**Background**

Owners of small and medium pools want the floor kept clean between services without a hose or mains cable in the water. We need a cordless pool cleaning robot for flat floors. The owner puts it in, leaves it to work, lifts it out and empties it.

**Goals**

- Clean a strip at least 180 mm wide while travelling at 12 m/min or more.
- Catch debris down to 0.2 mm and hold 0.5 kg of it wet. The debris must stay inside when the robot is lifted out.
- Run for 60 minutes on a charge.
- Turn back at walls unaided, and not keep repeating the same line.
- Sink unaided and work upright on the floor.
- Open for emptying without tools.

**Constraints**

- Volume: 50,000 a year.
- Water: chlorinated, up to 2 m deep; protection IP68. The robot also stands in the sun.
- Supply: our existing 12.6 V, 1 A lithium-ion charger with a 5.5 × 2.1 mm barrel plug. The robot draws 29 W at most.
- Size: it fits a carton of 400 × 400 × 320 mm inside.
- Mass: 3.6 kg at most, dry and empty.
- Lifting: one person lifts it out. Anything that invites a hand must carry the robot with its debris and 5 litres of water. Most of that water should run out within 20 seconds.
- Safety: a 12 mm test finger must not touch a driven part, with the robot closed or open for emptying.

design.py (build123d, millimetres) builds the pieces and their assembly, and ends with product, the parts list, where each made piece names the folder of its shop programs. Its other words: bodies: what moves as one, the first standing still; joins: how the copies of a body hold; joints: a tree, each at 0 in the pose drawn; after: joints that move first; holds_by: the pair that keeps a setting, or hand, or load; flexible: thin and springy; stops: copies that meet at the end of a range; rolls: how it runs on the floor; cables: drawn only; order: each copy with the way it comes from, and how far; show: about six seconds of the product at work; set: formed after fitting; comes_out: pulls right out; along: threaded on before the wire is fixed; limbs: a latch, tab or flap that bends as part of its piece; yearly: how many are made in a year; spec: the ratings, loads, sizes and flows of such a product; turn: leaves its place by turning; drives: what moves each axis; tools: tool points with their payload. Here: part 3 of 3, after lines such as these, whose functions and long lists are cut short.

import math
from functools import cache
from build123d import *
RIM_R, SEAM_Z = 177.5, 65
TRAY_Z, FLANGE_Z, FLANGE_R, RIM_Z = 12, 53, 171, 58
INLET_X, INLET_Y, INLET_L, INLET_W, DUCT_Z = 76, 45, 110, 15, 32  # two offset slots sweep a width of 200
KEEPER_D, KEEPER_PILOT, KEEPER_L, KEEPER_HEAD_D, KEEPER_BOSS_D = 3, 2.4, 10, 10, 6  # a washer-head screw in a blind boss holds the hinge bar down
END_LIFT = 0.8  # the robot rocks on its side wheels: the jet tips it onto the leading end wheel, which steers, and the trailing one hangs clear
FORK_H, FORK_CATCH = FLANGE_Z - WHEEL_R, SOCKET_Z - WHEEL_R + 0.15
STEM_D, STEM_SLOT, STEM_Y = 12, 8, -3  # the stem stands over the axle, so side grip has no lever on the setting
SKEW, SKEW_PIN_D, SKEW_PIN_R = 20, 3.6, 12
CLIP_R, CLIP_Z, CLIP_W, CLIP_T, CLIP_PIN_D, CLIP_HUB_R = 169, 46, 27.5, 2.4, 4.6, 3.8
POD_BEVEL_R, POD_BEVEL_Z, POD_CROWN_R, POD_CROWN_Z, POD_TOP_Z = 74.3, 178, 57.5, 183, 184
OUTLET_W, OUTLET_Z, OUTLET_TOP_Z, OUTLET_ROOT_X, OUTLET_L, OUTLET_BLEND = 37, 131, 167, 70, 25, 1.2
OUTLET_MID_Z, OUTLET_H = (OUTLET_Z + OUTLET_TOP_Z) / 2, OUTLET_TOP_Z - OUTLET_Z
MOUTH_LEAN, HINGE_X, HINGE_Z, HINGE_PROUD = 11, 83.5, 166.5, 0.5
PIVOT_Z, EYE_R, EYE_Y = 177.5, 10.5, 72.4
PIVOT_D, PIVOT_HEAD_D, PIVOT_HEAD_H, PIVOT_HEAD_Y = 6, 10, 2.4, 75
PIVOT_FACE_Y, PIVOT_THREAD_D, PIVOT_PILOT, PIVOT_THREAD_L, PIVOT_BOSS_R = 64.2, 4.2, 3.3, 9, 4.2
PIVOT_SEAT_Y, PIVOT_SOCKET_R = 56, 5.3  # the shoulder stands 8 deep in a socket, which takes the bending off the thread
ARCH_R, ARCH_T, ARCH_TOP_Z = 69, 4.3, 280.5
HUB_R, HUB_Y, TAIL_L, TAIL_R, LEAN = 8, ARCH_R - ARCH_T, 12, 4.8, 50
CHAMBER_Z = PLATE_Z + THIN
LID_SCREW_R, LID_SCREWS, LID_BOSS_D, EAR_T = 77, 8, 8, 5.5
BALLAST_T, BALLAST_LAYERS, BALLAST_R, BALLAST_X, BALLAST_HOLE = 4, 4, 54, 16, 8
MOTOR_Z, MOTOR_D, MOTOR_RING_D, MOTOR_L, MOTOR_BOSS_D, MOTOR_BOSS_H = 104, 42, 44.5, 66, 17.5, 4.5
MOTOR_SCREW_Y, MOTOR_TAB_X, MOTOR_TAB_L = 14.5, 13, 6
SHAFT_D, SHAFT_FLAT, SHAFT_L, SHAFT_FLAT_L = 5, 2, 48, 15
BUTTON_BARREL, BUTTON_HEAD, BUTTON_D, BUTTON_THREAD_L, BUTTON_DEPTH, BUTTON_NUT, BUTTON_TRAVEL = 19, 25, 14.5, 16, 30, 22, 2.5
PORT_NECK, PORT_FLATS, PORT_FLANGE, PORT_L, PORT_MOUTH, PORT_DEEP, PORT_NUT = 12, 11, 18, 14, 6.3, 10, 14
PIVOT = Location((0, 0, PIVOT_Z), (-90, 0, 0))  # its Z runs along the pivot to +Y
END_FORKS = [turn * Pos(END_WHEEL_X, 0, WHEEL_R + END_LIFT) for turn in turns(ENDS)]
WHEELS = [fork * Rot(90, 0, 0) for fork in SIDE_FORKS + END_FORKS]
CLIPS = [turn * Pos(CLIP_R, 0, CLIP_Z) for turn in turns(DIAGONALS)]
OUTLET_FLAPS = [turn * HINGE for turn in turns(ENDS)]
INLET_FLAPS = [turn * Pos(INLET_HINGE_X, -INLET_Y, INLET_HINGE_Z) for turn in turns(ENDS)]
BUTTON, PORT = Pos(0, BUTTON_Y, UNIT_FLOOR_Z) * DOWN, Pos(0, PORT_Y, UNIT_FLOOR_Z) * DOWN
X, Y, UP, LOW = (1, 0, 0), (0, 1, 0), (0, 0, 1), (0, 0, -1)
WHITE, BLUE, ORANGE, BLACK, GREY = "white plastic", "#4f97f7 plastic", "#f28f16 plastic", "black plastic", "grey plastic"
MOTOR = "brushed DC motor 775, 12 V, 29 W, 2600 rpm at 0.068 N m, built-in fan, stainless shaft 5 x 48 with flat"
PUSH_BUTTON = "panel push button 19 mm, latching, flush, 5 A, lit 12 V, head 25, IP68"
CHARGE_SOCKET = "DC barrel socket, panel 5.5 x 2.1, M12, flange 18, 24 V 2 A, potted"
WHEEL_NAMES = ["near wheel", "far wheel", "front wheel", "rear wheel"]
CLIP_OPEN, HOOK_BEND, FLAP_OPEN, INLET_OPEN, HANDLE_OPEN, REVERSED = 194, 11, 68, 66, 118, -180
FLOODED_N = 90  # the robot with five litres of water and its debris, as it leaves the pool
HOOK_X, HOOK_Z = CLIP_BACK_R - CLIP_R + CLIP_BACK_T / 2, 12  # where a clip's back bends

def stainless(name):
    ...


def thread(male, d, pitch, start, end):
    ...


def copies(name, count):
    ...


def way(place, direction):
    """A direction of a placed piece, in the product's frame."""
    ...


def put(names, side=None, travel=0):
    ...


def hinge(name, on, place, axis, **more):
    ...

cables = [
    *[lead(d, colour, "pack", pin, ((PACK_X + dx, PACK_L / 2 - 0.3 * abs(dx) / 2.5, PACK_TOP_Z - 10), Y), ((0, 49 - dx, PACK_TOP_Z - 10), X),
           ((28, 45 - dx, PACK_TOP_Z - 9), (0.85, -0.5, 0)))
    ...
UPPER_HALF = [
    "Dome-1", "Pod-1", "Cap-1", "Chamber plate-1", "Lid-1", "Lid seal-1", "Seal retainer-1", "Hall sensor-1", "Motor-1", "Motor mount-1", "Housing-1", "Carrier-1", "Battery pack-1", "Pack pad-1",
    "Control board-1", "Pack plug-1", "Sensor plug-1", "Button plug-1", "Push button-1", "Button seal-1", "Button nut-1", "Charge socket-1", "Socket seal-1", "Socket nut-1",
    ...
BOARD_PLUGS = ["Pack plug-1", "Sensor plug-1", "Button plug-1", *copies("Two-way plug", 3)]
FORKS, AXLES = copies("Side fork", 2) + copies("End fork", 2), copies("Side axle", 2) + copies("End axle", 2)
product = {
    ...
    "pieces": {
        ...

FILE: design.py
        "Keeper screw": {**stainless("washer-head screw for plastics 3 x 10, head 10, cross recess, A4"), "grams": 1.2, "threads": [thread(True, KEEPER_D, -1.3, (0, 0, 0), (0, 0, -KEEPER_L))]},
        "Motor screw": stainless("ISO7045 M4x6"),  # bought with a locking patch
        "Impeller screw": stainless("ISO7045 M3x8"),  # bought with a locking patch
        "Hinge pin": {**stainless("hinge pin 2 x 36, knurled at one end, A4"), "grams": 0.9},
        "Water probe": stainless("ISO7045 M4x10"),
        "Probe nut": stainless("ISO4032 M4"),  # the lead's ring terminal and a lock washer lie under it
        "Probe seal": {"bought": "ORING 4x1", "material": "silicone", "finish": "black rubber"},
        "Pivot screw": {**stainless("cross-head shoulder screw for plastics 4.2 x 9, shoulder 6 x 19, A4, painted head"), "finish": "#f28f16 paint", "grams": 6.4,
                        "threads": [thread(True, PIVOT_THREAD_D, -1.8, (0, 0, PIVOT_SEAT_Y - PIVOT_HEAD_Y), (0, 0, PIVOT_SEAT_Y - PIVOT_HEAD_Y - PIVOT_THREAD_L))]},
        "Magnet": {"bought": "hard ferrite disc magnet 6 x 3, Y30, magnetised along", "material": "ferrite", "finish": "dark grey ceramic", "grams": 0.4},
        "Lid seal": {"bought": "ORING 134x3", "material": "silicone", "finish": "black rubber"},
        "Steering ring": {"bought": "ORING 12x2", "material": "silicone", "finish": "black rubber"},
        "Seal retainer": {"bought": "push-in retaining ring for a bore of 15, toothed, A2", "material": "stainless steel 304", "finish": "stainless steel", "grams": 0.3},
        "Shaft seal": {"bought": "rotary shaft seal 5 x 15 x 6, FKM, stainless spring", "material": "rubber FKM", "finish": "black rubber", "grams": 2},
        "Hall sensor": {"bought": "linear Hall sensor, 5 V, 100 mV/mT, potted in a flatted barrel 5.8 x 25, three leads", "material": "ABS", "finish": BLACK, "grams": 2},
        "Motor": {"bought": MOTOR, "material": "steel", "finish": "zinc steel", "grams": 335,
                  "threads": [thread(False, 4, 0.7, (0, y, 0), (0, y, -6)) for y in (MOTOR_SCREW_Y, -MOTOR_SCREW_Y)]},
        "Motor shaft": {**stainless(MOTOR), "grams": 16, "threads": [thread(False, 3, 0.5, (0, 0, SHAFT_L), (0, 0, SHAFT_L - 8))]},
        "Battery pack": {"bought": "lithium-ion battery pack 3S1P 18650, 11.1 V 3400 mAh, with protection board and thermistor", "finish": "blue plastic", "grams": 160},
        "Two-way plug": {"bought": "JST XH header and plug, 2 ways, 3 A", "material": "PA6", "finish": WHITE, "grams": 0.4},
        "Pack plug": {"bought": "JST XH header and plug, 3 ways, 3 A", "material": "PA6", "finish": WHITE, "grams": 0.6},
        "Sensor plug": {"bought": "JST XH header and plug, 3 ways, 3 A, red", "material": "PA6", "finish": "red plastic", "grams": 0.6},
        "Button plug": {"bought": "JST XH header and plug, 4 ways, 3 A", "material": "PA6", "finish": WHITE, "grams": 0.8},
        "Push button": {**stainless(PUSH_BUTTON), "grams": 23, "threads": [thread(True, BUTTON_BARREL, 1, (0, 0, 0), (0, 0, -BUTTON_THREAD_L))]},
        "Button key": {**stainless(PUSH_BUTTON), "grams": 3.6},
        "Button seal": {"bought": "ORING 19x1.5", "material": "silicone", "finish": "black rubber"},
        "Button nut": {"bought": "panel nut M19 x 1", "material": "nickel brass", "finish": "nickel", "grams": 4.2, "threads": [thread(False, BUTTON_BARREL, 1, (0, 0, 0), (0, 0, 3))]},
        "Charge socket": {"bought": CHARGE_SOCKET, "material": "PA6-GF30", "finish": BLACK, "grams": 2.7, "threads": [thread(True, PORT_NECK, 1, (0, 0, 0), (0, 0, -PORT_L))]},
        "Socket seal": {"bought": "ORING 12x1.5", "material": "silicone", "finish": "black rubber"},
        "Socket nut": {"bought": "panel nut M12 x 1", "material": "nickel brass", "finish": "nickel", "grams": 2.1, "threads": [thread(False, PORT_NECK, 1, (0, 0, 0), (0, 0, 4.3))]},
    },
    "bodies": {
        "tray": ["Tray-1"],
        "upper half": UPPER_HALF,
        "impeller": ["Motor shaft-1", "Impeller-1", "Impeller screw-1"],
        "diverter": ["Diverter-1"],
        "pendulum": ["Pendulum-1", *copies("Magnet", 2)],
        "handle": ["Handle-1"],
        "button": ["Button key-1"],
        "port plug": ["Port plug-1"],
        "front outlet": ["Outlet flap-1"],
        "rear outlet": ["Outlet flap-2"],
        "front inlet": ["Inlet flap-1"],
        "rear inlet": ["Inlet flap-2"],
        "front fork": ["End fork-1", "End axle-1"],
        "rear fork": ["End fork-2", "End axle-2"],
        **{name: [copy] for name, copy in zip(WHEEL_NAMES, copies("Wheel", 4))},
        **{f"clip {k + 1}": [copy] for k, copy in enumerate(copies("Clip", 4))},
    },
    "joins": [
        ["Scraper-1", "Tray-1", "snap"],
        ["Filter frame-1", "Mesh-1", "overmould"],
        ["Filter frame-1", "Tray-1", "rests"],
        ["Cap-1", "Pod-1", "snap"],
        ["Hall sensor-1", "Lid-1", "glue"],
        ["Pack pad-1", "Battery pack-1", "glue"],
        *[[copy, "Tray-1", "snap"] for copy in FORKS + copies("Drain valve", 2) + copies("Clip pin", 4)],
        *[["Tray-1", screen, "overmould"] for screen in copies("Drain screen", 2)],
        *[[axle, fork, "snap"] for axle, fork in zip(AXLES, FORKS)],
        *[[pin, "Pod-1", "press"] for pin in copies("Hinge pin", 2)],
        *[["Pendulum-1", magnet, "stake"] for magnet in copies("Magnet", 2)],
        *[[seal, "Lid-1", "press"] for seal in [*copies("Shaft seal", 2), "Seal retainer-1"]],
        *[[plug, "Control board-1", "solder"] for plug in BOARD_PLUGS],
    ],
    "joints": [
        *[hinge(f"clip {k + 1}", "tray", place, Y, range=[0, CLIP_OPEN], holds_by=[f"Clip-{k + 1}", "Dome-1"], after={f"hook {k + 1}": HOOK_BEND}) for k, place in enumerate(CLIPS)],
        {"name": "lift", "type": "slide", "on": "tray", "moves": "upper half", "at": (0, 0, SEAM_Z), "axis": UP, "range": [0, SEAM_Z], "comes_out": True, "holds_by": "hand",
         "after": {f"clip {k + 1}": CLIP_OPEN for k in range(len(CLIPS))}},
        hinge("impeller", "upper half", Pos(0, 0, MOTOR_Z), UP),
        hinge("diverter", "upper half", Pos(0, 0, CHAMBER_Z), UP, range=[REVERSED, 0], holds_by="load"),
        hinge("pendulum", "upper half", PIVOT, UP, range=[-LEAN, LEAN], holds_by="load"),
        hinge("handle", "upper half", PIVOT, UP, range=[0, HANDLE_OPEN], after={"pendulum": LEAN}, holds_by="hand"),
        *[hinge(f"{end} outlet", "upper half", place, (0, -1, 0), range=[0, FLAP_OPEN], holds_by="load") for end, place in zip(("front", "rear"), OUTLET_FLAPS)],
        *[hinge(f"{end} inlet", "tray", place, Y, range=[0, INLET_OPEN], holds_by="load") for end, place in zip(("front", "rear"), INLET_FLAPS)],
        # Both end forks are set by hand, and each steers only the run that it leads. With the front one straight and the rear one at 10 degrees, the way back is an arc of 0.8 m.
        *[hinge(f"{end} fork", "tray", place * Pos(0, STEM_Y, FORK_H - END_LIFT), UP, range=[-SKEW, SKEW], holds_by=[f"Steering ring-{k + 1}", f"End fork-{k + 1}"])
          for k, (end, place) in enumerate(zip(("front", "rear"), END_FORKS))],
        *[hinge(name, on, Pos(place.position), Y) for name, on, place in zip(WHEEL_NAMES, ("tray", "tray", "front fork", "rear fork"), WHEELS)],
        {"name": "button", "type": "slide", "on": "upper half", "moves": "button", "at": BUTTON.position, "axis": UP, "range": [0, BUTTON_TRAVEL]},
        {"name": "port plug", "type": "slide", "on": "upper half", "moves": "port plug", "at": PORT.position, "axis": LOW, "range": [0, 8], "comes_out": True,
         "holds_by": ["Port plug-1", "Charge socket-1"]},
    ],
    # A clip's back bends along its whole height
    "limbs": [{"name": f"hook {k + 1}", "of": f"Clip-{k + 1}", "box": [(-HOOK_X, -CLIP_W, HOOK_Z), (2 * HOOK_X, CLIP_W, 3 * HOOK_Z)],
               "at": (place * Pos(HOOK_X, 0, HOOK_Z)).position, "axis": way(place, Y), "range": [0, HOOK_BEND]} for k, place in enumerate(CLIPS)],
    "stops": [
        *[{"joint": "pendulum", "at": at, "between": ["Pendulum-1", "Pod-1"]} for at in (-LEAN, LEAN)],
        *[{"joint": "diverter", "at": at, "between": ["Diverter-1", "Chamber plate-1"]} for at in (REVERSED, 0)],
        *[{"joint": "handle", "at": at, "between": ["Handle-1", other]} for at, other in ((0, "Pod-1"), (HANDLE_OPEN, "Pendulum-1"))],
        *[{"joint": f"clip {k + 1}", "at": CLIP_OPEN, "between": [copy, "Tray-1"]} for k, copy in enumerate(copies("Clip", 4))],
        *[{"joint": f"{end} outlet", "at": at, "between": [f"Outlet flap-{k + 1}", "Pod-1"]} for k, end in enumerate(("front", "rear")) for at in (0, FLAP_OPEN)],
        *[{"joint": f"{end} inlet", "at": at, "between": [f"Inlet flap-{k + 1}", "Tray-1"]} for k, end in enumerate(("front", "rear")) for at in (0, INLET_OPEN)],
        *[{"joint": f"{end} fork", "at": at, "between": [f"End fork-{k + 1}", "Tray-1"]} for k, end in enumerate(("front", "rear")) for at in (-SKEW, SKEW)],
    ],
    # Direct drive. At 2270 rpm and 5200 l/h the impeller takes 0.052 N m and 12.3 W, and the same torque holds the diverter on its stop against 0.02 N m of friction. The shaft seals may take 0.016 N m.
    # The nozzle of 800 mm2 throws 1.8 m/s into an outlet of 940 mm2, which sucks the other flap shut; the thrust is 2.2 N.
    "drives": [{"joint": "impeller", "by": ["Motor-1", "Motor shaft-1"], "rated": 0.068, "peak": 0.084, "speed": 13620}],
    "tools": [{"on": "Tray-1", "at": (INLET_X, -INLET_Y, TRAY_Z), "payload_kg": 0.5}],  # the payload is wet debris, which lies all over the tray
    # No wheel is driven: the jet pushes the robot at 12.6 m/min while the motor gets 11 V, and at about 11 m/min at 10 V
    "rolls": {"along": X, "wheels": [[name, copy] for name, copy in zip(WHEEL_NAMES, copies("Wheel", 4))]},

    "cables": cables,
    "order": [
        {"group": "drive", "steps": [put(["Motor-1", "Motor shaft-1"]), put("Motor mount-1", UP, 55), put(copies("Motor screw", 2), UP, 15)]},
        {"group": "lid", "steps": [put("Lid-1"), put("Shaft seal-1", UP, 20), put("Shaft seal-2", UP, 20), put("Seal retainer-1", UP, 10),
                                   put("Hall sensor-1", LOW, 65), put("@drive", LOW, 55), put(copies("Mount screw", 4), LOW, 20)]},
        {"group": "board", "steps": [put("Control board-1"), put(BOARD_PLUGS, UP, 10)]},
        {"group": "pendulum", "steps": [put("Pendulum-1"), put("Magnet-1", Y, 10), put("Magnet-2", (0, -1, 0), 10)]},
        {"group": "pod", "steps": [
            put("Pod-1"), put("Outlet flap-1", X, 15), put("Outlet flap-2", (-1, 0, 0), 15), put("Hinge pin-1", Y, 40), put("Hinge pin-2", (0, -1, 0), 40),
            put("Handle-1", UP, 30), put("@pendulum", UP, 40), put("Pivot screw-1", Y, 35), put("Pivot screw-2", (0, -1, 0), 35), put("Cap-1", UP, 20)]},
        {"group": "upper half", "steps": [
            put("Housing-1"), put(["Button seal-1", "Socket seal-1", *copies("Probe seal", 2)], LOW, 15), put(copies("Water probe", 2), LOW, 20), put(copies("Probe nut", 2), UP, 95),
            put(["Push button-1", "Button key-1"], LOW, 50), put("Charge socket-1", LOW, 30), put(["Button nut-1", "Socket nut-1"], UP, 95), put("Port plug-1", LOW, 15),
            *[put(copies("Ballast plate", 2 * BALLAST_LAYERS)[2 * k:2 * k + 2], UP, 95) for k in range(BALLAST_LAYERS)],
            put("Carrier-1", UP, 80), put(copies("Carrier screw", 4), UP, 90), put("Battery pack-1", UP, 80), put("Pack pad-1", UP, 10), put("@board", UP, 45),
            put(copies("Board screw", 3), UP, 50), put("Lid seal-1", UP, 10), put("@lid", UP, 85), put(copies("Lid screw", LID_SCREWS), LOW, 20), put("Dome-1", UP, 110),
            put("Chamber plate-1", UP, 55), put(copies("Chamber screw", 4), UP, 65), put("Impeller-1", UP, 55), put("Impeller screw-1", UP, 45),
            put("Diverter-1", UP, 40), put("@pod", UP, 75), put(copies("Pod screw", 4), LOW, 70)]},
        *[{"group": name, "steps": [put(fork), put(f"Wheel-{k + 1}", LOW, 45), put(axle, way(place, UP), 32)]}
          for k, (name, fork, axle, place) in enumerate(zip(WHEEL_NAMES, FORKS, AXLES, WHEELS))],
        {"group": "filter", "steps": [put("Mesh-1"), put("Filter frame-1", UP, 20)]},
        put(copies("Drain screen", 2)),
        put("Tray-1", UP, 20),
        put(copies("Drain valve", 2), LOW, 20),
        put(copies("Steering ring", 2), LOW, 45),
        *[put(f"@{name}", LOW, 60) for name in WHEEL_NAMES],
        put("Scraper-1", LOW, 15),
        put(copies("Inlet flap", 2), UP, 45),
        put(copies("Keeper screw", 2), UP, 50),
        put("@filter", UP, 20),
        put("@upper half", UP, 65),
        *[step for clip, pin, place in zip(copies("Clip", 4), copies("Clip pin", 4), CLIPS)
          for step in ({**put(clip, LOW, 30), "turn": {"at": place.position, "axis": way(place, Y), "angle": 45}}, put(pin, way(place, Y), 40))],
    ],
    "show": [
        {"move": {"rear fork": SKEW / 2}, "seconds": 0.3},
        {"move": {"impeller": -360, "diverter": REVERSED, "front inlet": INLET_OPEN, "rear inlet": INLET_OPEN}, "seconds": 0.4},
        {"move": {"impeller": -1080, "rear outlet": FLAP_OPEN, "pendulum": -LEAN, "roll": 40}, "seconds": 0.5},
        {"move": {"impeller": -3240, "roll": 324}, "seconds": 1.35, "steady": True},
        {"move": {"rear outlet": 0, "front inlet": 0, "rear inlet": 0, "pendulum": 0}, "seconds": 0.7},
        {"move": {"impeller": -2880, "diverter": 0, "front inlet": INLET_OPEN, "rear inlet": INLET_OPEN}, "seconds": 0.4},
        {"move": {"impeller": -2160, "front outlet": FLAP_OPEN, "pendulum": LEAN, "roll": 284}, "seconds": 0.5},
        {"move": {"impeller": 0, "roll": 0}, "seconds": 1.35, "steady": True},
        {"move": {"front outlet": 0, "front inlet": 0, "rear inlet": 0, "handle": 90}, "seconds": 0.9},
    ],
    "spec": {
        "size": [355, 355, None],
        "grams": 3200,
        "volts": 12.6,
        "watts": 29,
        "ip": 68,
        "run_hours": 1,
        "loads": [
            {"in": "Housing-1", "bar": 0.2},  # 2 m of water, which presses from outside
            {"on": "Handle-1", "newtons": FLOODED_N, "way": (-1, 0, 0), "at": (-POD_BEVEL_R, 0, PIVOT_Z)},  # it pulls so with the handle raised
            {"on": "Pendulum-1", "newtons": FLOODED_N, "way": UP, "at": (0, 0, ARCH_TOP_Z)},
        ],
        "flows": [{"of": "water", "bar": 0.05, "in": (-side * INLET_X, side * INLET_Y, TRAY_Z + 2), "out": (-side * HINGE_X, OUTLET_W / 4, OUTLET_MID_Z),
                   "open": {f"{end} inlet": INLET_OPEN, f"{end} outlet": FLAP_OPEN, "diverter": turned}, "bore": 5}
                  for side, end, turned in ((-1, "front", 0), (1, "rear", REVERSED))],
    },
}
